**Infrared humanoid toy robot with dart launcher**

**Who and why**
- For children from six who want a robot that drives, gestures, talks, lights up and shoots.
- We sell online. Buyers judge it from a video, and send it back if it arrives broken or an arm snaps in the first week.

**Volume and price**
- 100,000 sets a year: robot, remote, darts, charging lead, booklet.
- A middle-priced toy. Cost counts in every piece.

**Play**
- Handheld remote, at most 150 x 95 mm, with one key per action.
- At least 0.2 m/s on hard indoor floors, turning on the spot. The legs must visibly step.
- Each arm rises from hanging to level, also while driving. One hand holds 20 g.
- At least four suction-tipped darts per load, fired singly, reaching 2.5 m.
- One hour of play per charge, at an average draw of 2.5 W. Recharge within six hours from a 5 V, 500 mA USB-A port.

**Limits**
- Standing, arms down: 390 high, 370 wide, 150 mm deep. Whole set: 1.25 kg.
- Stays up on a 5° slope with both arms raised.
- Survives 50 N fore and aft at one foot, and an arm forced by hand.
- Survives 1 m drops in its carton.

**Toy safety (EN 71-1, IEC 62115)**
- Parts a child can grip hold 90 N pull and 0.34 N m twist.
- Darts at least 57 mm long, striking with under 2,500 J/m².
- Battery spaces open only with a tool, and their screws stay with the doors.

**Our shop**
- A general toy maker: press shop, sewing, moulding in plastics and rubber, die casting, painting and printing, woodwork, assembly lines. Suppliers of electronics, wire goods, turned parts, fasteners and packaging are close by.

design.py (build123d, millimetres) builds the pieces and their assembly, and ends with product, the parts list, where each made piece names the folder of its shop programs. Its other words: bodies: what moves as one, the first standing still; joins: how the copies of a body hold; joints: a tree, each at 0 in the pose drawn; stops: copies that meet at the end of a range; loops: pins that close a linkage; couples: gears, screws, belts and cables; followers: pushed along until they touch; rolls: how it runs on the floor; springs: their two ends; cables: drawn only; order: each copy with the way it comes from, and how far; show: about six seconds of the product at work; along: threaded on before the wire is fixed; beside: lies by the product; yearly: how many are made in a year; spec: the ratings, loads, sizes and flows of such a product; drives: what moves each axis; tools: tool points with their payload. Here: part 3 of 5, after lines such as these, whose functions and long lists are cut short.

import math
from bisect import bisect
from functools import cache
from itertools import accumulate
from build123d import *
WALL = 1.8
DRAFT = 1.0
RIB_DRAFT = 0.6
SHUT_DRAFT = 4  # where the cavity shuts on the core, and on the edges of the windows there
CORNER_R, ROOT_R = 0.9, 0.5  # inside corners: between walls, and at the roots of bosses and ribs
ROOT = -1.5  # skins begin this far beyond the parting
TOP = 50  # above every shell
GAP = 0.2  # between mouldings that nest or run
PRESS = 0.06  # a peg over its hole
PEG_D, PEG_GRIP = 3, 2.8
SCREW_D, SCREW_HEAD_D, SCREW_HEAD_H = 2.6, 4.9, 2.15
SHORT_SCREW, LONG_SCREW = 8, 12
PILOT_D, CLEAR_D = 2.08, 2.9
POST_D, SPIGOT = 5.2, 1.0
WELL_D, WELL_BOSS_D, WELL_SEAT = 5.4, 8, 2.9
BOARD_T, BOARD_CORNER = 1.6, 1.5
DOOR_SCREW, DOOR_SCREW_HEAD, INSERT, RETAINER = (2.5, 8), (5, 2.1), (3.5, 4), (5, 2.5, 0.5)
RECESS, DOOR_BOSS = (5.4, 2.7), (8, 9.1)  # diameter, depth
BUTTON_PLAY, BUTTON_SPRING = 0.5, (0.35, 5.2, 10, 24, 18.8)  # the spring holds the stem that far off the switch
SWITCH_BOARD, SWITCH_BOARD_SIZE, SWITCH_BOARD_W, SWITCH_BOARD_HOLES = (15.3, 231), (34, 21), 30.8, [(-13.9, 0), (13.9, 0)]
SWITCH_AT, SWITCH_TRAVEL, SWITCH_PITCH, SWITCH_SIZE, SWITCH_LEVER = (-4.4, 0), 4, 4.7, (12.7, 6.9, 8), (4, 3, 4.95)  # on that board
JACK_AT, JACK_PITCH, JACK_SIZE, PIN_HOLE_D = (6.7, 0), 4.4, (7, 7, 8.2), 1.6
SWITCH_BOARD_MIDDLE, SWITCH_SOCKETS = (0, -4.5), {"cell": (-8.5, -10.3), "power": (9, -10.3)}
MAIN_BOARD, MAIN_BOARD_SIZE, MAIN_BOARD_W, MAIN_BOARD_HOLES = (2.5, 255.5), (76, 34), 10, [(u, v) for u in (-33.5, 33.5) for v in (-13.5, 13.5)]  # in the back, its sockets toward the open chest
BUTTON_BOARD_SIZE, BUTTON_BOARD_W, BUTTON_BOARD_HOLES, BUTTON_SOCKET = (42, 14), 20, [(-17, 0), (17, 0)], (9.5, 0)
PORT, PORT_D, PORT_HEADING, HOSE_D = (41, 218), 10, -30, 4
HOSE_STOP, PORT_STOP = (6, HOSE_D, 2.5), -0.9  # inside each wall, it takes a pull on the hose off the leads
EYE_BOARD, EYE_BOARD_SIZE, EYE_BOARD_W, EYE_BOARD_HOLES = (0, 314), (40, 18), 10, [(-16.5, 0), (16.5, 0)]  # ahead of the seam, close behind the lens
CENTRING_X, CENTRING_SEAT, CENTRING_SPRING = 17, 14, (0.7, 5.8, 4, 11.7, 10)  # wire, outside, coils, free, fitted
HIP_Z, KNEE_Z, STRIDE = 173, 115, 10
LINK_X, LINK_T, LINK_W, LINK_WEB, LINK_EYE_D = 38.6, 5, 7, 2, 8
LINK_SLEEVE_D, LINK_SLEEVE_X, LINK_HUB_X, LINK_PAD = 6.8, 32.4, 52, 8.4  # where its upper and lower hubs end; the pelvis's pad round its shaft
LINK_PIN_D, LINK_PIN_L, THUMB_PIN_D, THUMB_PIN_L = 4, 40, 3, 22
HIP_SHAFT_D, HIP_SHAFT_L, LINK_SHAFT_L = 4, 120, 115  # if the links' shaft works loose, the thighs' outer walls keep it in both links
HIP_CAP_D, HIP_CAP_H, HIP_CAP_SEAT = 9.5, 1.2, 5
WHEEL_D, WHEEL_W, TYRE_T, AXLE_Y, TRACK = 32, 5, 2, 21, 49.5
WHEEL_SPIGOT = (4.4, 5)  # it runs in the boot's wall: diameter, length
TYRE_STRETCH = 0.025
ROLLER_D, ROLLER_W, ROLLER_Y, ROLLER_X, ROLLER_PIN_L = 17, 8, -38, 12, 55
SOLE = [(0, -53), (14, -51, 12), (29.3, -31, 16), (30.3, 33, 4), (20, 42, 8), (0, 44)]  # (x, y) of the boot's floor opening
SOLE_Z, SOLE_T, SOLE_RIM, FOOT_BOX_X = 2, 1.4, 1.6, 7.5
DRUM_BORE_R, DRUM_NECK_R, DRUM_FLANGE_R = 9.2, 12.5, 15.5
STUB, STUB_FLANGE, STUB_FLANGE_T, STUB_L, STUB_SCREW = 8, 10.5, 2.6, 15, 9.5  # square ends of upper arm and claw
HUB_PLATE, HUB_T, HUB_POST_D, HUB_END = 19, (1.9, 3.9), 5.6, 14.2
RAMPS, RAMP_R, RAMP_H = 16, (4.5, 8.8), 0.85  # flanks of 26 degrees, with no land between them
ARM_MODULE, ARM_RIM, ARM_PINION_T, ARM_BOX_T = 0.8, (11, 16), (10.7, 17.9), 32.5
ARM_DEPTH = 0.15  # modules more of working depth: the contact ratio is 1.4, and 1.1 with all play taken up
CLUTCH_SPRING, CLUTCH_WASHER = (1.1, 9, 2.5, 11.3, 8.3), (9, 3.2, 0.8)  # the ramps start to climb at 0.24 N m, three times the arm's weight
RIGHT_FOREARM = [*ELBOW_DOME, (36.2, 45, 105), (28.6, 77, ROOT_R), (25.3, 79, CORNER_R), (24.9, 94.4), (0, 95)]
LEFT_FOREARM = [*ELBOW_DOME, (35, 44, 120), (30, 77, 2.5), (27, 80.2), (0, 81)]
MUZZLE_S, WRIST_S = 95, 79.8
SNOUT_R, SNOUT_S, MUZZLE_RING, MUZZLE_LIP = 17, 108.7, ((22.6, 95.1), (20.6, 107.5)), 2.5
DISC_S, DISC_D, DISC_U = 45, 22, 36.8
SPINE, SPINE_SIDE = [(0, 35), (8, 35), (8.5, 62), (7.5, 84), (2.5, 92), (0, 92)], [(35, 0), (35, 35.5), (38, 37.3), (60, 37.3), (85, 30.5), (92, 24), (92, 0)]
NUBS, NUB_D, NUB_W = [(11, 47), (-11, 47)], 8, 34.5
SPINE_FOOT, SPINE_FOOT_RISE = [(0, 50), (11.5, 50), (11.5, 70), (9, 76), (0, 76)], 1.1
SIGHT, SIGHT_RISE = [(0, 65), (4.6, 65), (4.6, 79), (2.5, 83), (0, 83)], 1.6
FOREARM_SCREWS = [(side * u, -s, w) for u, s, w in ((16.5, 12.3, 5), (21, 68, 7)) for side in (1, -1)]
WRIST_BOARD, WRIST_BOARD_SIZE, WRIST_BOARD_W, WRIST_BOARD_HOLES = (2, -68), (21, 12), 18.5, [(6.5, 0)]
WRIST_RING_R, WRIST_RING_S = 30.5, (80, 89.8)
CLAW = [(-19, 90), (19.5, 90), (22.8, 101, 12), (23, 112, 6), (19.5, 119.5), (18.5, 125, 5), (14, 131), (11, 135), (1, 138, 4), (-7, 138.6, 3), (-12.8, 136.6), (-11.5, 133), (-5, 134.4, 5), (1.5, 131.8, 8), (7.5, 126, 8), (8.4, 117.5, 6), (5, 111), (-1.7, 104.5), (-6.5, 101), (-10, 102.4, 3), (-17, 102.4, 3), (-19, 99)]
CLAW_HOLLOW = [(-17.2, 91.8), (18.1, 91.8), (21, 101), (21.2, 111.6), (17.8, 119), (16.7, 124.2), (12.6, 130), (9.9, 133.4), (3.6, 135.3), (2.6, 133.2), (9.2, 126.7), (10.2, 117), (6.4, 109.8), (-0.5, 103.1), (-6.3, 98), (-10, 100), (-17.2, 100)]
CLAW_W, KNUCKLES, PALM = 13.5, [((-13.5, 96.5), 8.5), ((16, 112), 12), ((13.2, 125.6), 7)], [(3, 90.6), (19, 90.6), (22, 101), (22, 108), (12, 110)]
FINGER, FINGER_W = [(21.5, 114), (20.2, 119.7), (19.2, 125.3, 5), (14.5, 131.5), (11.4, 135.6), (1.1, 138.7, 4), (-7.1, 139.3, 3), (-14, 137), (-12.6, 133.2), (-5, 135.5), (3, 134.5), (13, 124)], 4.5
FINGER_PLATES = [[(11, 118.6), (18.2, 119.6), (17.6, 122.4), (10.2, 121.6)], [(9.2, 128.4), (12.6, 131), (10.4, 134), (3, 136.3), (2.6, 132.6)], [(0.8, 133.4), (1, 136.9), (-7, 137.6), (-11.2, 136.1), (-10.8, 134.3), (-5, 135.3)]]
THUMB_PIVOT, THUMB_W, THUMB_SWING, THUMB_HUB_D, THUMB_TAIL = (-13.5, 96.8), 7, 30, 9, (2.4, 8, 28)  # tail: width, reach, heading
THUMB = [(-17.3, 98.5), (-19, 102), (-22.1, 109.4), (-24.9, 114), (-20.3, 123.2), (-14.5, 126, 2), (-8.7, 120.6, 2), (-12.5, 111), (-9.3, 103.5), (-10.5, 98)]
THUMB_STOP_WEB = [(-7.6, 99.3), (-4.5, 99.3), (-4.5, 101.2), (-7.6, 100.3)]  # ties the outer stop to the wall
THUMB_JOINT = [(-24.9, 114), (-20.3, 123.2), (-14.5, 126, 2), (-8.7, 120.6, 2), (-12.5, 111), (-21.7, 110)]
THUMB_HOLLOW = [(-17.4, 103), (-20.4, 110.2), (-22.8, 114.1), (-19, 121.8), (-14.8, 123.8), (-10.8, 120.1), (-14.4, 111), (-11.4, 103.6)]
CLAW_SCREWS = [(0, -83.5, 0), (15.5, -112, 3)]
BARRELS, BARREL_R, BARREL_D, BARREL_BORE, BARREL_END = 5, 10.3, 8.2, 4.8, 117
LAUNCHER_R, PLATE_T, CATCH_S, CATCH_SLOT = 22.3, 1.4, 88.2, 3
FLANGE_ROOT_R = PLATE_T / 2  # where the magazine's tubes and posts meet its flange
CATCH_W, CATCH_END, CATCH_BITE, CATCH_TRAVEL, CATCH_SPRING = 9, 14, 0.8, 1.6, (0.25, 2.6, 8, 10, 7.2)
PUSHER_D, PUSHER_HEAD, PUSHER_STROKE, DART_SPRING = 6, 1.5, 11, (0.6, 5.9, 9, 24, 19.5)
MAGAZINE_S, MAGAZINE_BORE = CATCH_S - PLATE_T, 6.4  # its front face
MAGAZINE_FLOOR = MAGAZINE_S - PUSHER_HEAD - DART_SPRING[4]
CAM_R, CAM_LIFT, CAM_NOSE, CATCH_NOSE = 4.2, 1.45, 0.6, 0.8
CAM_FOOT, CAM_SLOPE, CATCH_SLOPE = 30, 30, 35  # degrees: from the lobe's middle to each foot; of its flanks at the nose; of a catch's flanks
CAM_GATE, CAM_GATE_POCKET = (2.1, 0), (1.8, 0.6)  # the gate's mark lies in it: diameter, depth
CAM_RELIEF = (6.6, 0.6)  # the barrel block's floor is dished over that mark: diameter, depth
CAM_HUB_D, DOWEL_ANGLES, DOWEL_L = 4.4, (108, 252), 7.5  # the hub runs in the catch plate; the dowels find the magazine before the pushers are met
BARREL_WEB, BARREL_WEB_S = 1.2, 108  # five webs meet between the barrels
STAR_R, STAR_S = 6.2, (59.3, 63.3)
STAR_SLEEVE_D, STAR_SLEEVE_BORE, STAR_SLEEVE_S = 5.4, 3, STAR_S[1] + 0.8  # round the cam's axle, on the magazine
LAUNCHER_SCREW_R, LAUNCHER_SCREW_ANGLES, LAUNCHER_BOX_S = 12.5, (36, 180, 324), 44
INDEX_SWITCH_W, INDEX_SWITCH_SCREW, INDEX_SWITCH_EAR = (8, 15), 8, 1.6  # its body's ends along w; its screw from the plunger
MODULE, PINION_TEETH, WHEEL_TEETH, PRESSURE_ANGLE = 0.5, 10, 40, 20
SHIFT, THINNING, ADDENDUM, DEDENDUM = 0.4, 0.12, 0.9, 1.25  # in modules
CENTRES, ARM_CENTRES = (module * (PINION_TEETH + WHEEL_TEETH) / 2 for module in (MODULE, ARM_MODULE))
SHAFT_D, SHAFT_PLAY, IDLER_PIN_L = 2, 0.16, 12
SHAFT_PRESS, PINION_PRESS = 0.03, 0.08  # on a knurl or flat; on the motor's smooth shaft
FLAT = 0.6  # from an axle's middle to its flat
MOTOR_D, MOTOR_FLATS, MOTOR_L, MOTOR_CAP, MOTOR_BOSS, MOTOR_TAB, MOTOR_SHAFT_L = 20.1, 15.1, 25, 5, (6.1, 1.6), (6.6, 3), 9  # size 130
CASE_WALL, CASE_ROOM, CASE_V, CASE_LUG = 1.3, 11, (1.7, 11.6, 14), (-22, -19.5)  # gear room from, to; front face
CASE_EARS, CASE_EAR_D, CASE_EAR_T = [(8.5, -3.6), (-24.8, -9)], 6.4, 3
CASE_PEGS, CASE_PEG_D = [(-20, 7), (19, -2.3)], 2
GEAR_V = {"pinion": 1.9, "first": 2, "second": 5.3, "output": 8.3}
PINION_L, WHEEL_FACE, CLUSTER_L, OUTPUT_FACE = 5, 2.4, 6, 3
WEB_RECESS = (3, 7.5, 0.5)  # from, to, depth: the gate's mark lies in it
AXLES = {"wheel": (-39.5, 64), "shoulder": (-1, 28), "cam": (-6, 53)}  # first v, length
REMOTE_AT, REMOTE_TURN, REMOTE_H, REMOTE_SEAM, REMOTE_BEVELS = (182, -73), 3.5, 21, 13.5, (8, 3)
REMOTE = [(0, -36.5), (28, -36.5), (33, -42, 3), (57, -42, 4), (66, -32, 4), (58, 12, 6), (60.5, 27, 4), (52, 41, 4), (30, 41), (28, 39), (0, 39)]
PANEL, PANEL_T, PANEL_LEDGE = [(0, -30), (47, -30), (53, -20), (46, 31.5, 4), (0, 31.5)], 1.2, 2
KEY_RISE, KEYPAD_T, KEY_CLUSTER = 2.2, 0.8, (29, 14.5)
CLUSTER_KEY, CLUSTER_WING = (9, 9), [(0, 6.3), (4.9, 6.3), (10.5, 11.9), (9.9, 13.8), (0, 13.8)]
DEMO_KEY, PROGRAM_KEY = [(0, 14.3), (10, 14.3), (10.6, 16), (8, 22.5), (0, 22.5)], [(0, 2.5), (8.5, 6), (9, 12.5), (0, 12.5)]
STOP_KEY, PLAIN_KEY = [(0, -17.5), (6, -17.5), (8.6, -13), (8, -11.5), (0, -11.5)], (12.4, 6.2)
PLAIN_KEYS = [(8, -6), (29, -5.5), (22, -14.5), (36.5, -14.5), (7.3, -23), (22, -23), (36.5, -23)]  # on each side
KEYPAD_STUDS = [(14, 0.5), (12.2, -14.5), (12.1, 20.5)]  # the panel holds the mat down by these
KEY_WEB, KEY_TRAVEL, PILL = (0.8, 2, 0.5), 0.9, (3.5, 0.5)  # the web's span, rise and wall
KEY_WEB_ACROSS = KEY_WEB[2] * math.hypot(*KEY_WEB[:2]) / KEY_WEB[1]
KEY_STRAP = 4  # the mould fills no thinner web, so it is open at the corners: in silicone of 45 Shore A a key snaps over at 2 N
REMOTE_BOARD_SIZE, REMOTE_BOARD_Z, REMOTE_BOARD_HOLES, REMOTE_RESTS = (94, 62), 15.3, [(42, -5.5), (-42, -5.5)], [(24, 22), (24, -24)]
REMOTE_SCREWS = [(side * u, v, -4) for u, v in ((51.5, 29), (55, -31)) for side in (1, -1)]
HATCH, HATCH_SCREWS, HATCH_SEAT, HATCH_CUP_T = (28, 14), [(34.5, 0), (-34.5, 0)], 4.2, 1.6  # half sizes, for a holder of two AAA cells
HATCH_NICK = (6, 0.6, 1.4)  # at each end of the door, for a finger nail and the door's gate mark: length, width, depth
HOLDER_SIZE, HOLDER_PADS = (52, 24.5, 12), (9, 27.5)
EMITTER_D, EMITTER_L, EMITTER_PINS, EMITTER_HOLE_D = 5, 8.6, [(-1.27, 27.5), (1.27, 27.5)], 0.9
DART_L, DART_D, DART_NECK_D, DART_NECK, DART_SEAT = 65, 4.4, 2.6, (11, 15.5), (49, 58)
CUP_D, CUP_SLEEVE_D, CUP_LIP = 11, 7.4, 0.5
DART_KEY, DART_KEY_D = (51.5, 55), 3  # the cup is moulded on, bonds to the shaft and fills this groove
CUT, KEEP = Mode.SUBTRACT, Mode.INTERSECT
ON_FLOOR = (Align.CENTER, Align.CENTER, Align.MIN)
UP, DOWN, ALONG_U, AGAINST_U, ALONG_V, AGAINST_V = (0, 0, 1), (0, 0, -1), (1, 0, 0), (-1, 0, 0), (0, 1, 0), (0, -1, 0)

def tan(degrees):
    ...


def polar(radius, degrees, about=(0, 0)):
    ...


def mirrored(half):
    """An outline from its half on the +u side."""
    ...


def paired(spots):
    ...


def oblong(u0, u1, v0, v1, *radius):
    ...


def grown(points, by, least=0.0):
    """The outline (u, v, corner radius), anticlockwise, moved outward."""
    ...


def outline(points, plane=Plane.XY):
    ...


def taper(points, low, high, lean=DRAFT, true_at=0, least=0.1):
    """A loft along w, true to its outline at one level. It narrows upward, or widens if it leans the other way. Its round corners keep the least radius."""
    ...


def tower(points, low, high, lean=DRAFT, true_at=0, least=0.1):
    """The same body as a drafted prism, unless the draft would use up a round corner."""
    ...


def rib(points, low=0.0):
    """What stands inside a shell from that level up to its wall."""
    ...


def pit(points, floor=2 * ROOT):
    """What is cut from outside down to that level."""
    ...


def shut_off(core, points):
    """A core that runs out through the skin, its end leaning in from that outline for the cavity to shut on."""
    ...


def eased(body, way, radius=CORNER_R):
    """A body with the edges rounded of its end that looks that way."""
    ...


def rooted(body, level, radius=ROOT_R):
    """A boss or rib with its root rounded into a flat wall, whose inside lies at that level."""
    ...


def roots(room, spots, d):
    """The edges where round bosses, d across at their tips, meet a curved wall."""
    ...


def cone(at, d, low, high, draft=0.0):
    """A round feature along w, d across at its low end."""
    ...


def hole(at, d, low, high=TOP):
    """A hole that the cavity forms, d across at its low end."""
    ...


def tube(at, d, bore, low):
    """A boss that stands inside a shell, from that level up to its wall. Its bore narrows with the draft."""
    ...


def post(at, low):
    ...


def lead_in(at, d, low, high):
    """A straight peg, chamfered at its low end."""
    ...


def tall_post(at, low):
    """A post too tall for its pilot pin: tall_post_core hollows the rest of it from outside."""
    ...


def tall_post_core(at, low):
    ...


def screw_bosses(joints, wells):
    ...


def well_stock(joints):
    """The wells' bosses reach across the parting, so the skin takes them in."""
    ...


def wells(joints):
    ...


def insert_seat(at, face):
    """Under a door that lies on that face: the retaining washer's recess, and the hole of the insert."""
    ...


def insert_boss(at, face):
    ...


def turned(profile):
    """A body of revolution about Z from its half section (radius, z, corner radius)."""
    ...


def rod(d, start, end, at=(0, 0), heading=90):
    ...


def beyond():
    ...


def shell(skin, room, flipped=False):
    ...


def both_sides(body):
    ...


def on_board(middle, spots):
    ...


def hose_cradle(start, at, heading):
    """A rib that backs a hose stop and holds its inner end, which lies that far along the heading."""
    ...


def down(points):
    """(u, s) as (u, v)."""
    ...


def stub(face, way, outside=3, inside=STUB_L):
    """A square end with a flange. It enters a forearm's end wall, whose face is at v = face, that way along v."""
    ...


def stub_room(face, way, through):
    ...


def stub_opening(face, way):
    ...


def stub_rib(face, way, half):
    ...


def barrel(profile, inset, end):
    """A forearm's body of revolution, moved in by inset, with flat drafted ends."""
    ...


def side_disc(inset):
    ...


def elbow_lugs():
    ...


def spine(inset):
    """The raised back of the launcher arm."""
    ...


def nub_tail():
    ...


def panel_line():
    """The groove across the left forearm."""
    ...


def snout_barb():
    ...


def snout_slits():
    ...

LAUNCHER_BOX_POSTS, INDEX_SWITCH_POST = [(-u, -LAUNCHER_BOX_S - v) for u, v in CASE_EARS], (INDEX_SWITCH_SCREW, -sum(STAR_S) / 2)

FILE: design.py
@cache
def forearm_skin(right, back):
    with BuildPart() as skin:
        add(barrel(RIGHT_FOREARM, 0, MUZZLE_S) if right else barrel(LEFT_FOREARM, 0, WRIST_S))
        add(side_disc(0) + elbow_lugs())
        if right:
            add(rod(2 * SNOUT_R, MUZZLE_S - 1, SNOUT_S + 1, heading=-90) & tower(oblong(-20, 20, -SNOUT_S, 0), ROOT, 20))
            fillet([edge for edge in skin.edges(Select.NEW) if edge.length > SNOUT_R], CORNER_R)
            add(snout_barb())
            add(snout_slits(), mode=CUT)
        if back:
            add(well_stock(FOREARM_SCREWS))
            add(wells(FOREARM_SCREWS) + [tall_post_core(at, CASE_EAR_T) for at in LAUNCHER_BOX_POSTS if right], mode=CUT)
        elif right:
            add(barrel(RIGHT_FOREARM, -SPINE_FOOT_RISE, MUZZLE_S) & tower(mirrored(down(SPINE_FOOT)), 15, TOP, 3, 32))
            add([spine(0), *(Pos(u, -s) * turned([(0, 28), (NUB_D / 2, 28), (NUB_D / 2 - 0.5, NUB_W, 2.5), (0, NUB_W)]) for u, s in NUBS)])
            add(both_sides(nub_tail()))
            add(pit(mirrored(down(SIGHT)), 24), mode=CUT)
        else:
            add(panel_line(), mode=CUT)
    return skin.part


@cache
def forearm_room(right, back):
    with BuildPart() as room:
        add(barrel(RIGHT_FOREARM, WALL, MUZZLE_S) if right else barrel(LEFT_FOREARM, WALL, WRIST_S))
        if right:
            fillet(room.faces().sort_by(Axis.Y)[0].edges().filter_by(GeomType.LINE, reverse=True), CORNER_R)
        add(side_disc(WALL))
        add([stub_opening(0, -1), rod(HOSE_D, 20, DISC_U + 1, (0, -DISC_S), 180 if right else 0)])
        add(shut_off(rod(2 * (SNOUT_R - WALL), MUZZLE_S - 4, SNOUT_S + 2, heading=-90), oblong(-30, 30, -SNOUT_S - 1.2, 0)) if right else stub_opening(-WRIST_S, 1))
        if not right:
            add([shut_off(rod(8, WRIST_S - 3, WRIST_S + 1, (u, 0), -90), oblong(-30, 30, -WRIST_S - 0.6, 0)) for u in (-18, 18)])  # let the lamp light the ring
        if right and not back:
            add([spine(WALL), *(cone((u, -s), NUB_D - 3.6, 20, NUB_W - 2, 3) for u, s in NUBS)])
        add(beyond())
        add([stub_rib(0, -1, STUB + (6 if back else 4)), *screw_bosses(FOREARM_SCREWS, back)], mode=CUT)
        add(hose_cradle(DISC_U - WALL - GAP / 2 - HOSE_STOP[2], (0, -DISC_S), 180 if right else 0), mode=CUT)
        if right:
            flange = MAGAZINE_S - PLATE_T - 1.5 * GAP
            add(rib(oblong(-30, 30, -flange, 1.5 - flange), 1.7) - rod(2 * (LAUNCHER_R - 2.5), flange - 5, flange + 5, heading=-90), mode=CUT)  # behind the magazine's flange
            fillet([edge for edge in room.edges(Select.NEW).filter_by(GeomType.LINE, reverse=True) if edge.length > LAUNCHER_R and math.hypot((edge @ 0.5).X, (edge @ 0.5).Z) > LAUNCHER_R], ROOT_R)
        if not back:
            add([post(at, WRIST_BOARD_W) for at in on_board(WRIST_BOARD, WRIST_BOARD_HOLES)], mode=CUT)
        elif right:
            add([tall_post(at, CASE_EAR_T) for at in LAUNCHER_BOX_POSTS], mode=CUT)
            add(post(INDEX_SWITCH_POST, INDEX_SWITCH_W[1]), mode=CUT)
            fillet(roots(room, [*LAUNCHER_BOX_POSTS, INDEX_SWITCH_POST], POST_D), ROOT_R)
        if right:
            fillet(roots(room, [joint[:2] for joint in FOREARM_SCREWS[2:]], WELL_BOSS_D if back else POST_D), ROOT_R)
    return room.part


def make_right_forearm_front():
    return shell(forearm_skin(True, False), forearm_room(True, False))


def make_right_forearm_back():
    return shell(forearm_skin(True, True), forearm_room(True, True), flipped=True)


def make_left_forearm_front():
    return shell(forearm_skin(False, False), forearm_room(False, False))


def make_left_forearm_back():
    return shell(forearm_skin(False, True), forearm_room(False, True), flipped=True)


def make_sight_window():
    """A bevelled pane on the spine's slope, with a plug that enters the opening."""
    to_slope = math.hypot(*(b - a for a, b in zip(*SPINE_SIDE[3:5]))) / (SPINE_SIDE[4][0] - SPINE_SIDE[3][0])
    pane = mirrored([(u, (SPINE_SIDE[3][0] - s) * to_slope) for u, s in SIGHT])
    with BuildPart() as window:
        add(tower(grown(pane, 0.9), 0, SIGHT_RISE, 20))
        extrude(outline(grown(pane, -0.3)), -1)
    return window.part


def make_wrist_ring():
    (s0, s1), radius = WRIST_RING_S, WRIST_RING_R
    with BuildPart() as ring:
        add(turned([(0, s1), (radius - 1.9, s1, 2), (radius + 0.5, (s0 + s1) / 2, 7), (radius - 1.6, s0), (radius - 3.1, s0), (radius - 3.3, s1 - WALL, 1), (0, s1 - WALL)]))
        with Locations((0, 0, s1)):
            Box(2 * (STUB_FLANGE + GAP), 2 * (STUB_FLANGE + GAP), 6, mode=CUT)  # sits on the claw's root
    return ring.part


def thumb_stops():
    """Two round ribs on the claw's walls, which the thumb's tail meets."""
    width, reach, heading = THUMB_TAIL
    aside = math.degrees(math.asin((width / 2 + 1.16) / (reach - 1)))
    return [polar(reach - 1, angle, down([THUMB_PIVOT])[0]) for angle in (heading + aside, heading - THUMB_SWING - aside)]


@cache
def claw_skin(back):
    with BuildPart() as skin:
        add(tower(down(CLAW), ROOT, CLAW_W))
        add(tower(down(FINGER), ROOT, FINGER_W))
        add(tower(down(PALM), CLAW_W - 1, CLAW_W + 0.8, 10, CLAW_W))  # plate on the palm
        add([tower(down(plate), CLAW_W - 0.2, CLAW_W + 0.6, 10, CLAW_W) for plate in FINGER_PLATES])
        add([Pos(u, -s) * turned([(0, CLAW_W - 1), (d / 2, CLAW_W - 1), (d / 2 - 0.3, CLAW_W + 1.4), (0.33 * d, CLAW_W + 1.4), (0.3 * d, CLAW_W + 0.9), (0.2 * d, CLAW_W + 0.9), (0.15 * d, CLAW_W + 1.5), (0, CLAW_W + 1.5)]) for (u, s), d in KNUCKLES])
        add(stub(-WRIST_S, 1, CLAW[0][1] + 1 - WRIST_S, WALL + STUB_FLANGE_T + 1))
        add(tower(oblong(-STUB_FLANGE, STUB_FLANGE, -CLAW[0][1] - 1, WALL - CLAW[0][1]), ROOT, STUB_FLANGE))  # centres the wrist ring
        if back:
            add(well_stock(CLAW_SCREWS))
            add(wells(CLAW_SCREWS), mode=CUT)
    return skin.part


@cache
def claw_room(back):
    pivot = down([THUMB_PIVOT])[0]
    with BuildPart() as room:
        add(eased(taper(down(CLAW_HOLLOW), ROOT, CLAW_W - WALL), UP))
        add(stub_room(-WRIST_S, 1, CLAW[0][1] + 3 - WRIST_S))
        add(tower(down(oblong(-22, -5.5, CLAW[0][1] + 1.6, 105)), ROOT, THUMB_W + 1.4, SHUT_DRAFT, THUMB_W))  # the thumb's mouth
        add(beyond())
        add(tube(pivot, 6, THUMB_PIN_D + 0.15, THUMB_W + (1.2 if back else 0)), mode=CUT)  # the back one bears on the friction ring
        add([*(cone(at, 2, 1, TOP, -RIB_DRAFT) for at in thumb_stops()), rib(down(THUMB_STOP_WEB), 1)], mode=CUT)
        add(screw_bosses(CLAW_SCREWS, back), mode=CUT)
    return room.part


def make_claw_front():
    return shell(claw_skin(False), claw_room(False))


def make_claw_back():
    return shell(claw_skin(True), claw_room(True), flipped=True)


@cache
def thumb_skin():
    pivot, (width, reach, heading) = down([THUMB_PIVOT])[0], THUMB_TAIL
    with BuildPart() as skin:
        add([tower(down(THUMB), -THUMB_W - 1, THUMB_W - 1, true_at=-THUMB_W), tower(grown(down(THUMB_JOINT), -0.4), 0, THUMB_W, 3, THUMB_W - 1)])
        add(cone(pivot, THUMB_HUB_D, -THUMB_W - 1, THUMB_W, DRAFT))
        add(Pos(*pivot) * Rot(0, 0, heading) * tower(oblong(0, reach, -width / 2, width / 2), -THUMB_W - 1, THUMB_W - 2, RIB_DRAFT, 2))
    return skin.part


@cache
def thumb_room():
    with BuildPart() as room:
        add(eased(tower([(*at, CORNER_R + 2 * GAP) for at in down(THUMB_HOLLOW)], -THUMB_W - 2, THUMB_W - 2.6, true_at=-THUMB_W), UP))
        add(cone(down([THUMB_PIVOT])[0], THUMB_PIN_D + 0.45, -THUMB_W - 1, THUMB_W + 1, RIB_DRAFT))
        add(Pos(0, 0, -THUMB_W) * beyond())
    return room.part


def make_thumb():
    return shell(thumb_skin(), thumb_room())

# ---- Gears and gearbox

@cache
def teeth(count, module=MODULE, deeper=0.0):
    """Involute teeth. A pinion has a tooth toward X, a wheel a gap. deeper lengthens a wheel's tips, and sinks a pinion's roots."""
    pinion, angle = count == PINION_TEETH, math.radians(PRESSURE_ANGLE)
    shift, pitch = SHIFT if pinion else -SHIFT, module * count / 2
    base, root, tip = pitch * math.cos(angle), pitch + module * (shift - DEDENDUM - deeper * pinion), pitch + module * (shift + ADDENDUM + deeper * (not pinion))
    involute = lambda a: math.tan(a) - a
    half = lambda r: math.degrees((math.pi / 2 + 2 * shift * math.tan(angle) - THINNING) / count + involute(angle) - involute(math.acos(min(base / r, 1))))
    flank = [max(base, root), (2 * max(base, root) + tip) / 3, tip]
    edges = []
    for middle in ((k + (0 if pinion else 0.5)) * 360 / count for k in range(count)):
        for side in (1, -1):
            edges.append(Edge.make_three_point_arc(*(polar(r, middle + side * half(r)) for r in flank)))
            if root < base:
                edges.append(Edge.make_line(*(polar(r, middle + side * half(base)) for r in (root, base))))
        edges.append(Edge.make_line(*(polar(tip, middle + side * half(tip)) for side in (1, -1))))
        edges.append(Edge.make_line(polar(root, middle + half(root)), polar(root, middle + 360 / count - half(root))))
    with BuildSketch() as wheel:
        make_face(edges)
    return wheel.sketch


def bore(d, low, high, lead=0.3):
    """A hole along Z with a lead-in at each end."""
    return turned([(0, low), (d / 2 + lead / 2, low), (d / 2, low + lead), (d / 2, high - lead), (d / 2 + lead / 2, high), (0, high)])


def past_flat(low, high, flat=FLAT):
    """What an axle's flat takes away, toward X."""
    return Solid.make_box(SHAFT_D, 2 * SHAFT_D, high - low, Plane((flat, -SHAFT_D, low)))


def keyed_bore(low, high):
    """It is pressed on an axle's flat, and has a lead-in at its low end."""
    d = SHAFT_D - SHAFT_PRESS
    return cone((0, 0), d, low, high) - past_flat(low, high) + cone((0, 0), d + 0.6, low, low + 0.8, 45)


def make_motor_pinion():
    with BuildPart() as pinion:
        extrude(teeth(PINION_TEETH), PINION_L)
        add(bore(SHAFT_D - PINION_PRESS, 0, PINION_L), mode=CUT)
    return pinion.part


def web_recess(face, way):
    inner, outer, depth = WEB_RECESS
    return turned([(inner, face), (inner + depth, face + way * depth), (outer - depth, face + way * depth), (outer, face)])


def make_cluster_gear():
    with BuildPart() as cluster:
        extrude(teeth(WHEEL_TEETH), WHEEL_FACE)
        extrude(teeth(PINION_TEETH), CLUSTER_L)
        add([bore(SHAFT_D + SHAFT_PLAY / 2, 0, CLUSTER_L), web_recess(0, 1)], mode=CUT)
    return cluster.part


def make_output_gear():
    """It goes on either way round. Its gate lies on the side away from the case's wall."""
    with BuildPart() as wheel:
        extrude(teeth(WHEEL_TEETH), OUTPUT_FACE)
        add([bore(SHAFT_D - SHAFT_PRESS, 0, OUTPUT_FACE), web_recess(0, 1), web_recess(OUTPUT_FACE, -1)], mode=CUT)
    return wheel.part


def case_body(u0, u1, v0, v1, height, radii):
    """A length of the gear case, its section rounded at both shoulders."""
    lean = (height - ROOT) * tan(DRAFT)
    with BuildPart() as body:
        extrude(outline([(u0, ROOT), (u1, ROOT), (u1 - lean, height, radii[1]), (u0 + lean, height, radii[0])], Plane.XZ), 40, both=True)
        add(tower(oblong(u0 - 1, u1 + 1, v0, v1), ROOT, height + 1, RIB_DRAFT), mode=KEEP)
    return body.part


@cache
def gear_room(grow, v0, v1):
    return case_body(-CENTRES - 4 - grow, CENTRES + CASE_ROOM + grow, v0, v1, CASE_ROOM + grow, (6 + grow, CASE_ROOM - 0.5 + grow))


@cache
def motor_bay(grow, v0, v1):
    half = MOTOR_FLATS / 2 + GAP + grow
    return case_body(-CENTRES - half, half - CENTRES, v0, v1, MOTOR_D / 2 + 0.1 + grow, (4 + grow, 4 + grow))


@cache
def case_skin(pegs):
    back = -MOTOR_L - GAP - CASE_WALL
    with BuildPart() as skin:
        add([gear_room(CASE_WALL, 0.2, CASE_V[2]), motor_bay(CASE_WALL, back, 1.5)])
        add(tower(oblong(-4.5, 2.6, *CASE_LUG), ROOT, CASE_EAR_T))  # third bearing of the axle
        add([tower(oblong(u - d / 2, u + d / 2 + 0.6 * (u < 0), v - d / 2, v + d / 2 + 1.2 * (u > 0), 1.5), ROOT, CASE_EAR_T) for spots, d in ((CASE_EARS, CASE_EAR_D), (CASE_PEGS, CASE_PEG_D + 3)) for u, v in spots])
        add([cone(at, CLEAR_D, 2 * ROOT, CASE_EAR_T + 0.1) for at in CASE_EARS], mode=CUT)
        if pegs:
            add([cone(at, CASE_PEG_D + 2, -CASE_EAR_T - 1, 0) for at in CASE_PEGS])
        else:
            add([cone(at, CASE_PEG_D, 2 * ROOT, CASE_EAR_T + 0.1) for at in CASE_PEGS], mode=CUT)
    return skin.part


@cache
def case_room(pegs):
    with BuildPart() as room:
        add([eased(eased(gear_room(0, *CASE_V[:2]), ALONG_V, CASE_WALL / 2), AGAINST_V, CASE_WALL / 2), motor_bay(0, -MOTOR_L - GAP, GAP / 2)])
        add(tower(oblong(-CENTRES - 3.1, 3.1 - CENTRES, -MOTOR_L - 3, -MOTOR_L + 1), ROOT, MOTOR_D / 2, SHUT_DRAFT, MOTOR_D / 2))  # for the rear bearing and the terminals
        add(rib(oblong(CENTRES - 1.8, CENTRES + 1.8, 1, GEAR_V["second"] - GAP)), mode=CUT)  # the second cluster runs against it
        add([rod(MOTOR_BOSS[0] + 0.1, -1, 2.5, (-CENTRES, 0)), rod(SHAFT_D + SHAFT_PLAY, -30, 20), rod(SHAFT_D + 0.04, 1, 1.1 + IDLER_PIN_L, (CENTRES, 0))])
        add(beyond())
        if pegs:
            add([lead_in(at, CASE_PEG_D + PRESS, 0.4 - CASE_EAR_T, 1) for at in CASE_PEGS], mode=CUT)
    return room.part


def make_gear_case():
    return shell(case_skin(True), case_room(True))


def make_gear_case_lid():
    return shell(case_skin(False), case_room(False), flipped=True)


def round_bar(d, length, lead):
    with BuildPart() as bar:
        Cylinder(d / 2, length, align=ON_FLOOR)
        chamfer(bar.edges().filter_by(GeomType.CIRCLE), lead)
    return bar.part


def flatted(axle):
    with BuildPart() as bar:
        add(round_bar(SHAFT_D, AXLES[axle][1], 0.2))
        add([past_flat(*span) for span in AXLE_FLATS[axle]], mode=CUT)
    return bar.part


# Only the output gear's seat is knurled, so no gear passes a knurl. Wheels and star wheel stop on the ends of the flats.
WHEEL_SEAT = (AXLES["wheel"][1] - TRACK + WHEEL_W) / 2
AXLE_FLATS = {"wheel": [(0, WHEEL_SEAT), (AXLES["wheel"][1] - WHEEL_SEAT, AXLES["wheel"][1])], "cam": [(STAR_S[0] - LAUNCHER_BOX_S - AXLES["cam"][0], AXLES["cam"][1])]}


def make_wheel_axle():
    return flatted("wheel")


def make_shoulder_axle():
    return round_bar(SHAFT_D, AXLES["shoulder"][1], 0.2)


def make_cam_axle():
    return flatted("cam")


# ---- Running gear

def spool(d, width, hub_d, bore_d, draft):
    """A wheel about Z: hub, web and rim, its faces leaning from the middle."""
    half, lean = width / 2, width / 2 * tan(draft)
    side = [(bore_d / 2 + lean, half), (hub_d / 2 - 0.1, half), (hub_d / 2, 0.8), (d / 2 - 1.6, 0.8), (d / 2 - 1.5, half), (d / 2 - lean, half)]
    middle = lambda r: [(r, 0)] if draft else []
    return turned([*middle(bore_d / 2), *side, *middle(d / 2), *((r, -z) for r, z in reversed(side))])


def make_wheel():
    (d, length), half = WHEEL_SPIGOT, WHEEL_W / 2
    with BuildPart() as wheel:
        add(spool(WHEEL_D - 2 * TYRE_T, WHEEL_W, 5.5, FLAT, 0))
        add(turned([(0, half), (d / 2, half), (d / 2 - 0.05, half + length - 0.5), (d / 2 - 0.4, half + length), (0, half + length)]))
        add(keyed_bore(-half, half + length), mode=CUT)
    return wheel.part


def make_tyre():
    inside, half = (WHEEL_D / 2 - TYRE_T) * (1 - TYRE_STRETCH), WHEEL_W / 2
    with BuildPart() as tyre:
        add(turned([(inside, -half), (WHEEL_D / 2, -half, 0.8), (WHEEL_D / 2, half, 0.8), (inside, half)]))
    return tyre.part


def make_roller():
    return spool(ROLLER_D, ROLLER_W, 5.2, SHAFT_D + GAP, RIB_DRAFT)


def sole_pocket():
    with BuildPart() as pocket:
        extrude(outline(grown(mirrored(SOLE), -GAP - 1.2), Plane.XY.offset(SOLE_Z + SOLE_T)), 5)
    return pocket.part


def make_sole():
    """Drawn about the foot's middle, Z up from the floor. Its rim lies on the boot's floor."""
    floor, rim = SOLE_Z + SOLE_T, SOLE_Z + WALL + GAP
    edge = mirrored(SOLE)
    with BuildPart() as sole:
        extrude(outline(grown(edge, -GAP), Plane.XY.offset(SOLE_Z)), rim - SOLE_Z)
        extrude(outline(grown(edge, SOLE_RIM), Plane.XY.offset(rim)), SOLE_T)
        add(sole_pocket(), mode=CUT)
        for (u, v) in CASE_EARS:
            at, top = (FOOT_BOX_X + v, AXLE_Y + u), WHEEL_D / 2 - CASE_EAR_T
            add(cone(at, POST_D + 0.2, floor, top, RIB_DRAFT))
            add(hole(at, PILOT_D - 0.15, floor + 0.6), mode=CUT)
        with BuildSketch():
            with Locations(*paired([(TRACK / 2, AXLE_Y)])):
                RectangleRounded(WHEEL_W + 1.4, 23.5, 1)
            with Locations(*paired([(ROLLER_X, ROLLER_Y)])):
                RectangleRounded(ROLLER_W + 0.8, 16, 1)
        extrude(amount=10, mode=CUT)
    return sole.part


def make_leg_link():
    """Z points outward. Its sleeve shows through the thigh's slot, which holds it ready for the shaft; its lower hub fills the gap between the boot's bosses."""
    length, half = HIP_Z - KNEE_Z, LINK_T / 2
    sleeve, hub = LINK_SLEEVE_X - LINK_X, LINK_HUB_X - LINK_X
    with BuildPart() as link:
        with BuildSketch():
            with Locations((0, 0), (0, -length)):
                Circle(LINK_EYE_D / 2)
            with Locations((0, -length / 2)):
                Rectangle(LINK_W, length)
        extrude(amount=half, both=True)
        with BuildSketch(Plane.XY.offset(half), Plane.XY.offset(-LINK_WEB / 2)):
            with Locations((0, -length / 2)):
                SlotOverall(length - LINK_EYE_D, LINK_W - 2 * LINK_WEB, rotation=90)
        extrude(amount=LINK_WEB / 2 - half, mode=CUT)
        add([cone((0, 0), LINK_SLEEVE_D - 0.08, sleeve, -half, -RIB_DRAFT), cone((0, -length), LINK_EYE_D - 0.6, half, hub, RIB_DRAFT)])
        add([bore(LINK_PIN_D + GAP / 2, sleeve, half, 1), Pos(0, -length) * bore(LINK_PIN_D + GAP / 2, -half, hub, 1), hole((0, -length), LINK_PIN_D + GAP / 2, half)], mode=CUT)
    return link.part


# ---- Shoulder clutch, along t

def ramps(inner, outer):
    """Ridges that drive the arm, and climb out of their grooves when it is forced. Their flanks meet on the axis, and wherever they stop they slide home."""
    face, spread, rise = HUB_T[1], 0.97 * tan(180 / RAMPS), RAMP_H / RAMP_R[1]
    with BuildPart() as ridge:
        loft([outline([(-spread * r, face), (spread * r, face), (0, face + rise * r)], Plane.YZ.offset(r)) for r in (inner, outer)], ruled=True)
    return [Rot(0, 0, 360 * k / RAMPS) * ridge.part for k in range(RAMPS)]


def make_shoulder_hub():
    with BuildPart() as hub:
        with BuildSketch(Plane.XY.offset(HUB_T[0])):
            RectangleRounded(HUB_PLATE, HUB_PLATE, 2)
        extrude(amount=HUB_T[1] - HUB_T[0])
        add([*ramps(*RAMP_R), cone((0, 0), HUB_POST_D, HUB_T[1], HUB_END, RIB_DRAFT)])
        add(hole((0, 0), PILOT_D - 0.15, HUB_T[1]), mode=CUT)
    return hub.part


def make_shoulder_gear():
    """A cup that holds the clutch spring, with grooves under its floor and teeth round its mouth. The drum's bore centres it."""
    (t0, t1), floor, cup = ARM_RIM, HUB_END - CLUTCH_SPRING[4], DRUM_BORE_R - 0.15
    with BuildPart() as gear:
        extrude(Pos(0, 0, t0) * teeth(WHEEL_TEETH, ARM_MODULE, ARM_DEPTH), t1 - t0)
        add(cone((0, 0), 2 * cup, HUB_T[1] + GAP / 2, t0 + 1, -RIB_DRAFT))
        fillet(gear.edges(Select.NEW), CORNER_R)
        add(turned([(0, HUB_T[1]), (HUB_POST_D / 2 + 0.1, HUB_T[1]), (HUB_POST_D / 2 + 0.1, floor), (cup - 1.8, floor, CORNER_R), (cup - 1.6, t0 + WALL, CORNER_R + WALL), (13, t0 + WALL, CORNER_R), (13.2, t1), (0, t1)]), mode=CUT)
        add(ramps(RAMP_R[0] - 0.5, DRUM_BORE_R + 1), mode=CUT)
    return gear.part


def make_shoulder_pinion():
    length = ARM_PINION_T[1] - ARM_PINION_T[0]
    with BuildPart() as pinion:
        extrude(teeth(PINION_TEETH, ARM_MODULE, ARM_DEPTH), length)
        add(bore(SHAFT_D - SHAFT_PRESS, 0, length, 0.7), mode=CUT)
    return pinion.part


# ---- Launcher

def barrel_spots(radius=BARREL_R, offset=0):
    return [polar(radius, offset + 360 * k / BARRELS) for k in range(BARRELS)]


LAUNCHER_SCREWS, DOWELS = ([polar(LAUNCHER_SCREW_R, angle) for angle in angles] for angles in (LAUNCHER_SCREW_ANGLES, DOWEL_ANGLES))
BARREL_FLOOR = CATCH_S + CATCH_SLOT + PLATE_T


def barrel_cluster():
    """The five barrels and the webs that tie them together."""
    web = tower(oblong(0, BARREL_R, -BARREL_WEB / 2, BARREL_WEB / 2), BARREL_FLOOR - GAP, BARREL_WEB_S, RIB_DRAFT, BARREL_WEB_S)
    with BuildPart() as cluster:
        add([Rot(0, 0, 360 * k / BARRELS) * web for k in range(BARRELS)])
        fillet([edge for edge in cluster.edges() if edge.length > BARREL_R + 1 and math.hypot(edge.center().X, edge.center().Y) < BARREL_R / 2], CORNER_R)
        add([cone(at, BARREL_D + 0.5, BARREL_FLOOR - GAP, BARREL_END, RIB_DRAFT) for at in barrel_spots()])
        fillet([edge for edge in cluster.edges(Select.NEW) if edge.length > BARREL_R], CORNER_R)
    return cluster.part


def flared(d, tip, root):
    """A drafted boss about Z, d across at its tip, and rounded into the magazine's flange at its root."""
    foot, inside = d / 2 + abs(root - tip) * tan(RIB_DRAFT), root + math.copysign(GAP, root - tip)
    return turned([(0, tip), (d / 2, tip), (foot, root, FLANGE_ROOT_R), (foot + PLATE_T, root), (foot + PLATE_T, inside), (0, inside)])


def make_barrel_block():
    """Five barrels on a floor; under it are the slots of the catches and their springs. It is filled with these upward, and the catch plate is pressed on its dowels."""
    stop, seat = CATCH_END + CATCH_TRAVEL, CATCH_END + CATCH_SPRING[4]
    with BuildPart() as block:
        add(turned([(0, CATCH_S), (LAUNCHER_R - 0.1, CATCH_S), (LAUNCHER_R, BARREL_FLOOR), (0, BARREL_FLOOR)]))
        with BuildSketch(Plane.XY.offset(CATCH_S)) as slots:
            with PolarLocations(stop / 2, BARRELS):
                Rectangle(stop, CATCH_W + GAP)
            with PolarLocations(seat / 2, BARRELS):
                Rectangle(seat, CATCH_SPRING[1] + 0.4)
            fillet(slots.vertices(), ROOT_R + 0.1)
            with Locations(*barrel_spots(18.3, 180 / BARRELS)):
                Circle(2.4)
        extrude(amount=CATCH_SLOT, mode=CUT)
        fillet(block.edges().filter_by_position(Axis.Z, CATCH_S + CATCH_SLOT - 0.01, CATCH_S + CATCH_SLOT + 0.01), ROOT_R)
        add(barrel_cluster())
        fillet(block.edges(Select.NEW), ROOT_R)
        add(eased(cone((0, 0), CAM_RELIEF[0], CATCH_S, CATCH_S + CATCH_SLOT + CAM_RELIEF[1]), UP, ROOT_R), mode=CUT)
        add([lead_in(at, PEG_D + PRESS, MAGAZINE_S - 0.2, CATCH_S) + cone(at, PEG_D - 0.6, CATCH_S - DOWEL_L, MAGAZINE_S, -1.5) for at in DOWELS])
        add([hole(at, BARREL_BORE, BARREL_FLOOR - PLATE_T, BARREL_END) for at in barrel_spots()], mode=CUT)
        add([hole(at, CLEAR_D, CATCH_S, BARREL_FLOOR) for at in LAUNCHER_SCREWS], mode=CUT)
    return block.part


def make_catch_plate():
    with BuildPart() as plate:
        with BuildSketch(Plane.XY.offset(MAGAZINE_S)):
            Circle(LAUNCHER_R)
            for spots, d in ((barrel_spots(), BARREL_BORE), (LAUNCHER_SCREWS, CLEAR_D), (DOWELS, PEG_D), ([(0, 0)], CAM_HUB_D + GAP)):
                with Locations(*spots):
                    Circle(d / 2, mode=CUT)
        extrude(amount=PLATE_T)
    return plate.part


def make_magazine():
    """Five closed tubes for the springs, and between them a sleeve that keeps the star wheel over its switch. Two lugs keep it from turning in the forearm."""
    flange, end = MAGAZINE_S - PLATE_T, MAGAZINE_FLOOR - PLATE_T
    with BuildPart() as magazine:
        add(cone((0, 0), 2 * LAUNCHER_R, flange, MAGAZINE_S))
        add(flared(STAR_SLEEVE_D, STAR_SLEEVE_S, flange))
        add(hole((0, 0), STAR_SLEEVE_BORE, STAR_SLEEVE_S, MAGAZINE_S), mode=CUT)
        add([Pos(at) * flared(MAGAZINE_BORE + 2.2, end, flange) for at in barrel_spots()])
        add([Pos(at) * flared(POST_D + 0.8, flange - 8, flange) for at in LAUNCHER_SCREWS])
        with Locations(*[(0, side * (LAUNCHER_R - 1.3), flange - 1) for side in (1, -1)]):
            Box(3, 2, 2)
        add([hole(at, MAGAZINE_BORE - 0.2, MAGAZINE_FLOOR, MAGAZINE_S) for at in barrel_spots()], mode=CUT)
        add([hole(at, PILOT_D - 0.15, flange - 6.5, MAGAZINE_S) for at in LAUNCHER_SCREWS], mode=CUT)
        add([cone(at, PEG_D - 0.1, flange, MAGAZINE_S) + cone(at, PEG_D - 0.1, MAGAZINE_S - 0.5, MAGAZINE_S, -45) for at in DOWELS], mode=CUT)
    return magazine.part


def make_pusher():
    """Z is 0 on its face. Its tail guides the spring, and ends the stroke on the tube's floor."""
    tail = MAGAZINE_S - MAGAZINE_FLOOR - PUSHER_STROKE
    with BuildPart() as pusher:
        add([cone((0, 0), PUSHER_D, -PUSHER_HEAD, 0), cone((0, 0), 3.8, -tail, -PUSHER_HEAD, -RIB_DRAFT)])
    return pusher.part


def make_catch():
    """It slides along X. The outer edge of its eye drops into the dart's neck, and the cam lifts its nose."""
    eye, half, thick = BARREL_BORE / 2 + 0.1, CATCH_W / 2, CATCH_SLOT - GAP
    apex = CAM_R + 0.05 - CATCH_NOSE * (1 / math.cos(math.radians(CATCH_SLOPE)) - 1)
    shoulder = apex + half * tan(CATCH_SLOPE)
    with BuildPart() as catch:
        extrude(outline([(apex, 0, CATCH_NOSE), (shoulder, -half, 1), (CATCH_END, -half, ROOT_R + 0.1), (CATCH_END, half, ROOT_R + 0.1), (shoulder, half, 1)]), thick)
        fillet(catch.faces().sort_by(Axis.Z)[-1].edges(), ROOT_R)  # clears the corners of its slot
        add(Pos(BARREL_R + DART_D / 2 - CATCH_BITE - eye, 0) * turned([(0, 0), (eye, 0), (eye, 1), (eye + 1, thick), (0, thick)]), mode=CUT)
    return catch.part


def make_cam():
    """One lobe, drawn at rest between two catches. Its arched flanks lift a catch evenly, and press at 29 degrees at most. Cam and catches run in silicone grease."""
    thick, rest = CATCH_SLOT - GAP, 180 / BARRELS
    with BuildPart() as cam:
        with BuildSketch():
            with BuildLine():
                nose = CenterArc(polar(CAM_R + CAM_LIFT - CAM_NOSE, rest), CAM_NOSE, rest - CAM_SLOPE, 2 * CAM_SLOPE)
                base = CenterArc((0, 0), CAM_R, rest + CAM_FOOT, 360 - 2 * CAM_FOOT)
                TangentArc(nose @ 1, base @ 0, tangent=nose % 1)
                TangentArc(nose @ 0, base @ 1, tangent=-(nose % 0))
            make_face()
        extrude(amount=thick)
        add(lead_in((0, 0), CAM_HUB_D, -PLATE_T + 0.1, 0))
        add([keyed_bore(-PLATE_T + 0.1, thick), hole(CAM_GATE, CAM_GATE_POCKET[0], thick - CAM_GATE_POCKET[1], thick)], mode=CUT)
    return cam.part


def make_star_wheel():
    """Each corner presses the index switch while a dart is let go; the axle's flat times it to the cam."""
    thick = STAR_S[1] - STAR_S[0]
    with BuildPart() as star:
        extrude(outline([(*at, 0.8) for at in barrel_spots(STAR_R, 180 / BARRELS)]), thick)
        add(keyed_bore(0, thick), mode=CUT)
    return star.part


def make_muzzle_ring():
    (r0, s0), (r1, s1) = MUZZLE_RING
    with BuildPart() as ring:
        add(turned([(r0, s0), (r1 + 0.4, s1, 2.5), (SNOUT_R + 0.15, s1), (SNOUT_R + 0.15, s1 - MUZZLE_LIP), (r1 - 0.9, s1 - MUZZLE_LIP), (r0 - 1.6, s0)]))
    return ring.part


# ---- Remote. The bottom shell is drawn with w down from the seam, the top shell with w up.

def keys():
    """The outlines of the 27 keys."""
    quartered = lambda points, k: [(polar(math.hypot(u, v), math.degrees(math.atan2(v, u)) + 90 * k)) for u, v in points]
    plain = lambda u, v, size: oblong(u - size[0] / 2, u + size[0] / 2, v - size[1] / 2, v + size[1] / 2)
    shapes = [mirrored(DEMO_KEY), mirrored(PROGRAM_KEY), mirrored(STOP_KEY), *(plain(u, v, PLAIN_KEY) for u, v in paired(PLAIN_KEYS))]
    for middle in paired([KEY_CLUSTER]):
        shapes += [plain(*middle, CLUSTER_KEY), *(on_board(middle, quartered(mirrored(CLUSTER_WING), k)) for k in range(4))]
    return [tuple((u, v, 0.9) for u, v in grown(shape, 0)) for shape in shapes]


@cache
def key_middles():
    return [(round(middle.X, 1), round(middle.Y, 1)) for middle in (outline(key).face().center() for key in keys())]


def remote_half(bottom, inset):
    """A half of the case with its bevelled edge, moved in by inset."""
    height, bevel = (REMOTE_SEAM, REMOTE_BEVELS[0]) if bottom else (REMOTE_H - REMOTE_SEAM, REMOTE_BEVELS[1])
    knee = height - bevel - inset / 4
    with BuildPart() as half:
        add(tower(grown(mirrored(REMOTE), -inset), ROOT, knee))
        add(tower(grown(mirrored(REMOTE), -inset - knee * tan(DRAFT), 0.1), knee, height - inset, 28, knee, CORNER_R + 0.1 if inset else 0.1))
    return half.part


def hatch_outline(by):
    u, v = HATCH_SCREWS[0][0] + 6 + by, HATCH[1] + 2 + by
    return oblong(-u, u, -v, v, 3 + by)


def emitter_notch():
    return rod(EMITTER_D + 0.4, REMOTE[-1][1] - 4, REMOTE[-1][1] + 1)


@cache
def remote_skin(bottom):
    top = REMOTE_SEAM if bottom else REMOTE_H - REMOTE_SEAM
    with BuildPart() as skin:
        add(remote_half(bottom, 0))
        if bottom:
            add([pit(hatch_outline(GAP), top - WALL), pit(oblong(-HATCH[0], HATCH[0], -HATCH[1], HATCH[1], 1), top - 5)], mode=CUT)
            (length, width, depth), end = HATCH_NICK, hatch_outline(GAP)[1][0]
            add(pit(oblong(-end - width, end + width, -length / 2, length / 2), top - depth), mode=CUT)
            add([hole(at, 9, top - HATCH_SEAT) + insert_seat(at, top - HATCH_SEAT) for at in HATCH_SCREWS], mode=CUT)
            add([cone(at, POST_D + 2, -3, 0) for at in [*REMOTE_BOARD_HOLES, *paired(REMOTE_RESTS)]])
            add(wells(REMOTE_SCREWS), mode=CUT)
        else:
            add([pit(grown(mirrored(PANEL), GAP / 2), top - PANEL_T), pit(grown(mirrored(PANEL), -PANEL_LEDGE), 1)], mode=CUT)
            add([cone((u, v), POST_D + 2, w - 2, 0) for u, v, w in REMOTE_SCREWS])
    return skin.part


@cache
def remote_room(bottom):
    top = REMOTE_SEAM if bottom else REMOTE_H - REMOTE_SEAM
    with BuildPart() as room:
        add([eased(remote_half(bottom, WALL), UP), emitter_notch(), beyond()])
        if bottom:
            ledge, cup = top - 2 * WALL + 0.3, top - HATCH_SEAT - 1.5
            add([rooted(boss, top - WALL) for boss in screw_bosses(REMOTE_SCREWS, bottom)], mode=CUT)
            add(rooted(rib(hatch_outline(1.5), ledge), top - WALL), mode=CUT)
            add([rooted(cone(at, 12, cup, TOP, -RIB_DRAFT), ledge) for at in HATCH_SCREWS], mode=CUT)
            add([insert_boss(at, top - HATCH_SEAT) for at in HATCH_SCREWS], mode=CUT)
            fillet(roots(room, HATCH_SCREWS, DOOR_BOSS[0]), ROOT_R)
            add([rooted(post(at, REMOTE_SEAM - REMOTE_BOARD_Z), top - WALL) for at in [*REMOTE_BOARD_HOLES, *paired(REMOTE_RESTS)]], mode=CUT)
        else:
            add(screw_bosses(REMOTE_SCREWS, bottom), mode=CUT)
            add(rib(grown(mirrored(PANEL), 1.3), top - 2 * PANEL_T), mode=CUT)
    return room.part


def make_remote_top():
    return shell(remote_skin(False), remote_room(False))


def make_remote_bottom():
    return shell(remote_skin(True), remote_room(True), flipped=True)


def make_remote_door():
    """Z is 0 on its outside. The screws' heads lie in two cups."""
    with BuildPart() as door:
        extrude(outline(hatch_outline(0)), WALL)
        add([cone(at, 8.6, WALL, HATCH_SEAT) for at in HATCH_SCREWS])
        add([cone(at, WELL_D, 0, HATCH_SEAT - HATCH_CUP_T) + cone(at, CLEAR_D, 0, HATCH_SEAT) for at in HATCH_SCREWS], mode=CUT)
    return door.part


def make_remote_panel():
    with BuildPart() as panel:
        extrude(outline(mirrored(PANEL)), PANEL_T)
        extrude([outline(grown(key, GAP)).face() for key in keys()], PANEL_T, mode=CUT)
    return panel.part


def key_cone(key, low, high):
    """From the mat, where it is larger than the key by low, up to the key's underside, where it is larger by high."""
    foot = KEYPAD_T + KEY_WEB[1]
    return tower(grown(key, high), KEYPAD_T, foot, math.degrees(math.atan2(low - high, KEY_WEB[1])), foot)


@cache
def key_pocket(key):
    """The room under a key, from the board up."""
    mouth = KEY_WEB[0] - KEY_WEB_ACROSS
    with BuildPart() as pocket:
        extrude(outline(grown(key, mouth)), KEYPAD_T)
        add(key_cone(key, mouth, 0))
    return pocket.part


@cache
def key_body(key):
    """A key about its middle: on its web, with the boss for its contact pill."""
    foot, top = KEYPAD_T + KEY_WEB[1], REMOTE_H + KEY_RISE - REMOTE_BOARD_Z - BOARD_T
    with BuildPart() as body:
        add(key_cone(key, KEY_WEB[0], 0))
        add(key_cone(key, KEY_WEB[0] - KEY_WEB_ACROSS, -KEY_WEB_ACROSS), mode=CUT)
        with BuildSketch():
            Rectangle(TOP, KEY_STRAP)
            Rectangle(KEY_STRAP, TOP)
        extrude(amount=foot, mode=KEEP)
        add(tower(key, foot, top, 2, foot))
        add(cone((0, 0), PILL[0] + 0.6, KEY_TRAVEL + PILL[1], foot, -2))
    return body.part


def make_keypad():
    """A mat that lies on the board. Each key hangs on a sloping web round its outline, which folds outward."""
    centred = [(Pos(x, y), tuple((round(u - x, 6), round(v - y, 6), radius) for u, v, radius in key)) for key, (x, y) in zip(keys(), key_middles())]
    with BuildPart() as pad:
        extrude(outline(grown(mirrored(PANEL), -PANEL_LEDGE + 0.5)), KEYPAD_T)
        add([cone(at, SCREW_HEAD_D + 0.4, 0, KEYPAD_T) for at in REMOTE_BOARD_HOLES], mode=CUT)
        extrude(outline(oblong(-3.5, HOLDER_PADS[0] + 3.5, HOLDER_PADS[1] - 2, HOLDER_PADS[1] + 6, 1)), KEYPAD_T, mode=CUT)  # clears the solder joints
        add([place * key_pocket(key) for place, key in centred], mode=CUT)
        add([*(place * key_body(key) for place, key in centred), *(cone(at, 3, KEYPAD_T, REMOTE_H - PANEL_T - REMOTE_BOARD_Z - BOARD_T, 2) for at in paired(KEYPAD_STUDS))])
    return pad.part


# ---- Darts, along Z from the tail

def dart_head():
    """The shaft's half section under the cup."""
    (k0, k1), radius, end = DART_KEY, DART_D / 2, DART_SEAT[1]
    return [(radius, k0), (DART_KEY_D / 2, k0 + 0.5), (DART_KEY_D / 2, k1 - 0.05), (radius, k1), (radius, end - 0.6), (radius - 0.4, end - 0.1), (0, end)]


def make_dart_shaft():
    (n0, n1), radius, neck = DART_NECK, DART_D / 2, DART_NECK_D / 2
    with BuildPart() as shaft:
        add(turned([(0, 0), (radius - 0.1, 0.1, 1.3), (radius, 2.5), (radius, n0), (neck, n0 + 0.05), (neck, n1 - 1), (radius, n1), *dart_head()]))
    return shaft.part


def make_dart_cup():
    start, sleeve = DART_SEAT[0], CUP_SLEEVE_D / 2
    with BuildPart() as cup:
        add(turned([*dart_head()[::-1], (DART_D / 2, start), (sleeve - 0.2, start), (sleeve + 0.1, DART_L - 3.5, 3), (CUP_D / 2, DART_L - CUP_LIP), (CUP_D / 2 - CUP_LIP, DART_L), (sleeve - 1.2, DART_L - 3, 3), (0, DART_L - 3.6)]))
    return cup.part


# ---- Boards, bare

def bare_board(size, holes, pins=(), middle=(0, 0)):
    with BuildPart() as board:
        with BuildSketch():
            with Locations(middle):
                RectangleRounded(*size, BOARD_CORNER)
            for at, d in [*((at, CLEAR_D) for at in holes), *pins]:
                with Locations(at):
                    Circle(d / 2, mode=CUT)
        extrude(amount=BOARD_T)
    return board.part


SWITCH_PINS = on_board(SWITCH_AT, [(k * SWITCH_PITCH, 0) for k in (-1, 0, 1)])
JACK_PINS = on_board(JACK_AT, [(k * JACK_PITCH / 2, 0) for k in (-1, 1)])


def make_main_board():
    return bare_board(MAIN_BOARD_SIZE, MAIN_BOARD_HOLES)


def make_button_board():
    return bare_board(BUTTON_BOARD_SIZE, BUTTON_BOARD_HOLES)


def make_switch_board():
    return bare_board(SWITCH_BOARD_SIZE, SWITCH_BOARD_HOLES, [(at, PIN_HOLE_D) for at in SWITCH_PINS + JACK_PINS], SWITCH_BOARD_MIDDLE)


def make_eye_board():
    return bare_board(EYE_BOARD_SIZE, EYE_BOARD_HOLES)


def make_wrist_board():
    return bare_board(WRIST_BOARD_SIZE, WRIST_BOARD_HOLES)


def make_remote_board():
    return bare_board(REMOTE_BOARD_SIZE, REMOTE_BOARD_HOLES, [(at, EMITTER_HOLE_D) for at in EMITTER_PINS])


# ---- Springs: (wire, outside, active coils, free length, fitted length)

def coil(spring):
    wire, outside, _, _, fitted = spring
    with BuildPart() as body:
        Cylinder(outside / 2, fitted, align=ON_FLOOR)
        Cylinder(outside / 2 - wire, fitted, align=ON_FLOOR, mode=CUT)
    return body.part


def make_centring_spring():
    return coil(CENTRING_SPRING)


def make_button_spring():
    return coil(BUTTON_SPRING)


def make_clutch_spring():
    return coil(CLUTCH_SPRING)


def make_dart_spring():
    return coil(DART_SPRING)


def make_catch_spring():
    return coil(CATCH_SPRING)


# ---- Bought parts

def cross_recess(top):
    return [Solid.make_box(x, y, 2.4, Plane((-x / 2, -y / 2, top - 1.2))) for x, y in ((2.6, 0.6), (0.6, 2.6))]


def tapping_screw(length):
    head, top = SCREW_HEAD_D / 2, SCREW_HEAD_H
    with BuildPart() as screw:
        add(turned([(0, -length), (0.25, -length), (SCREW_D / 2, PILOT_D - length), (SCREW_D / 2, 0), (head, 0), (head, 1.2), (0.67 * head, top), (0, top)]))
        add(cross_recess(top), mode=CUT)
    return screw.part


def make_screw():
    return tapping_screw(SHORT_SCREW)


def make_long_screw():
    return tapping_screw(LONG_SCREW)


def washer(d, hole_d, thick):
    with BuildPart() as ring:
        Cylinder(d / 2, thick, align=ON_FLOOR)
        Cylinder(hole_d / 2, thick, align=ON_FLOOR, mode=CUT)
    return ring.part

def make_door_screw():
    (d, length), (head, top) = DOOR_SCREW, DOOR_SCREW_HEAD
    with BuildPart() as screw:
        add(turned([(0, -length), (d / 2 - 0.3, -length), (d / 2, 0.3 - length), (d / 2, 0), (head / 2, 0), (head / 2, 0.9), (0.3 * head, top), (0, top)]))
        add(cross_recess(top), mode=CUT)
    return screw.part


def make_door_insert():
    """It hangs from z = 0."""
    d, length = INSERT
    with BuildPart() as insert:
        add(cone((0, 0), d, -length, 0) - cone((0, 0), DOOR_SCREW[0], -length, 0))
    return insert.part


def make_screw_retainer():
    return washer(*RETAINER)


def make_contact_pill():
    with BuildPart() as pill:
        Cylinder(PILL[0] / 2, PILL[1], align=ON_FLOOR)
    return pill.part


def make_clutch_washer():
    return washer(*CLUTCH_WASHER)


def make_hip_cap():
    return washer(HIP_CAP_D, HIP_SHAFT_D - PRESS, HIP_CAP_H)


def make_hip_shaft():
    return round_bar(HIP_SHAFT_D, HIP_SHAFT_L, 0.4)


def make_link_shaft():
    return round_bar(LINK_PIN_D, LINK_SHAFT_L, 0.4)
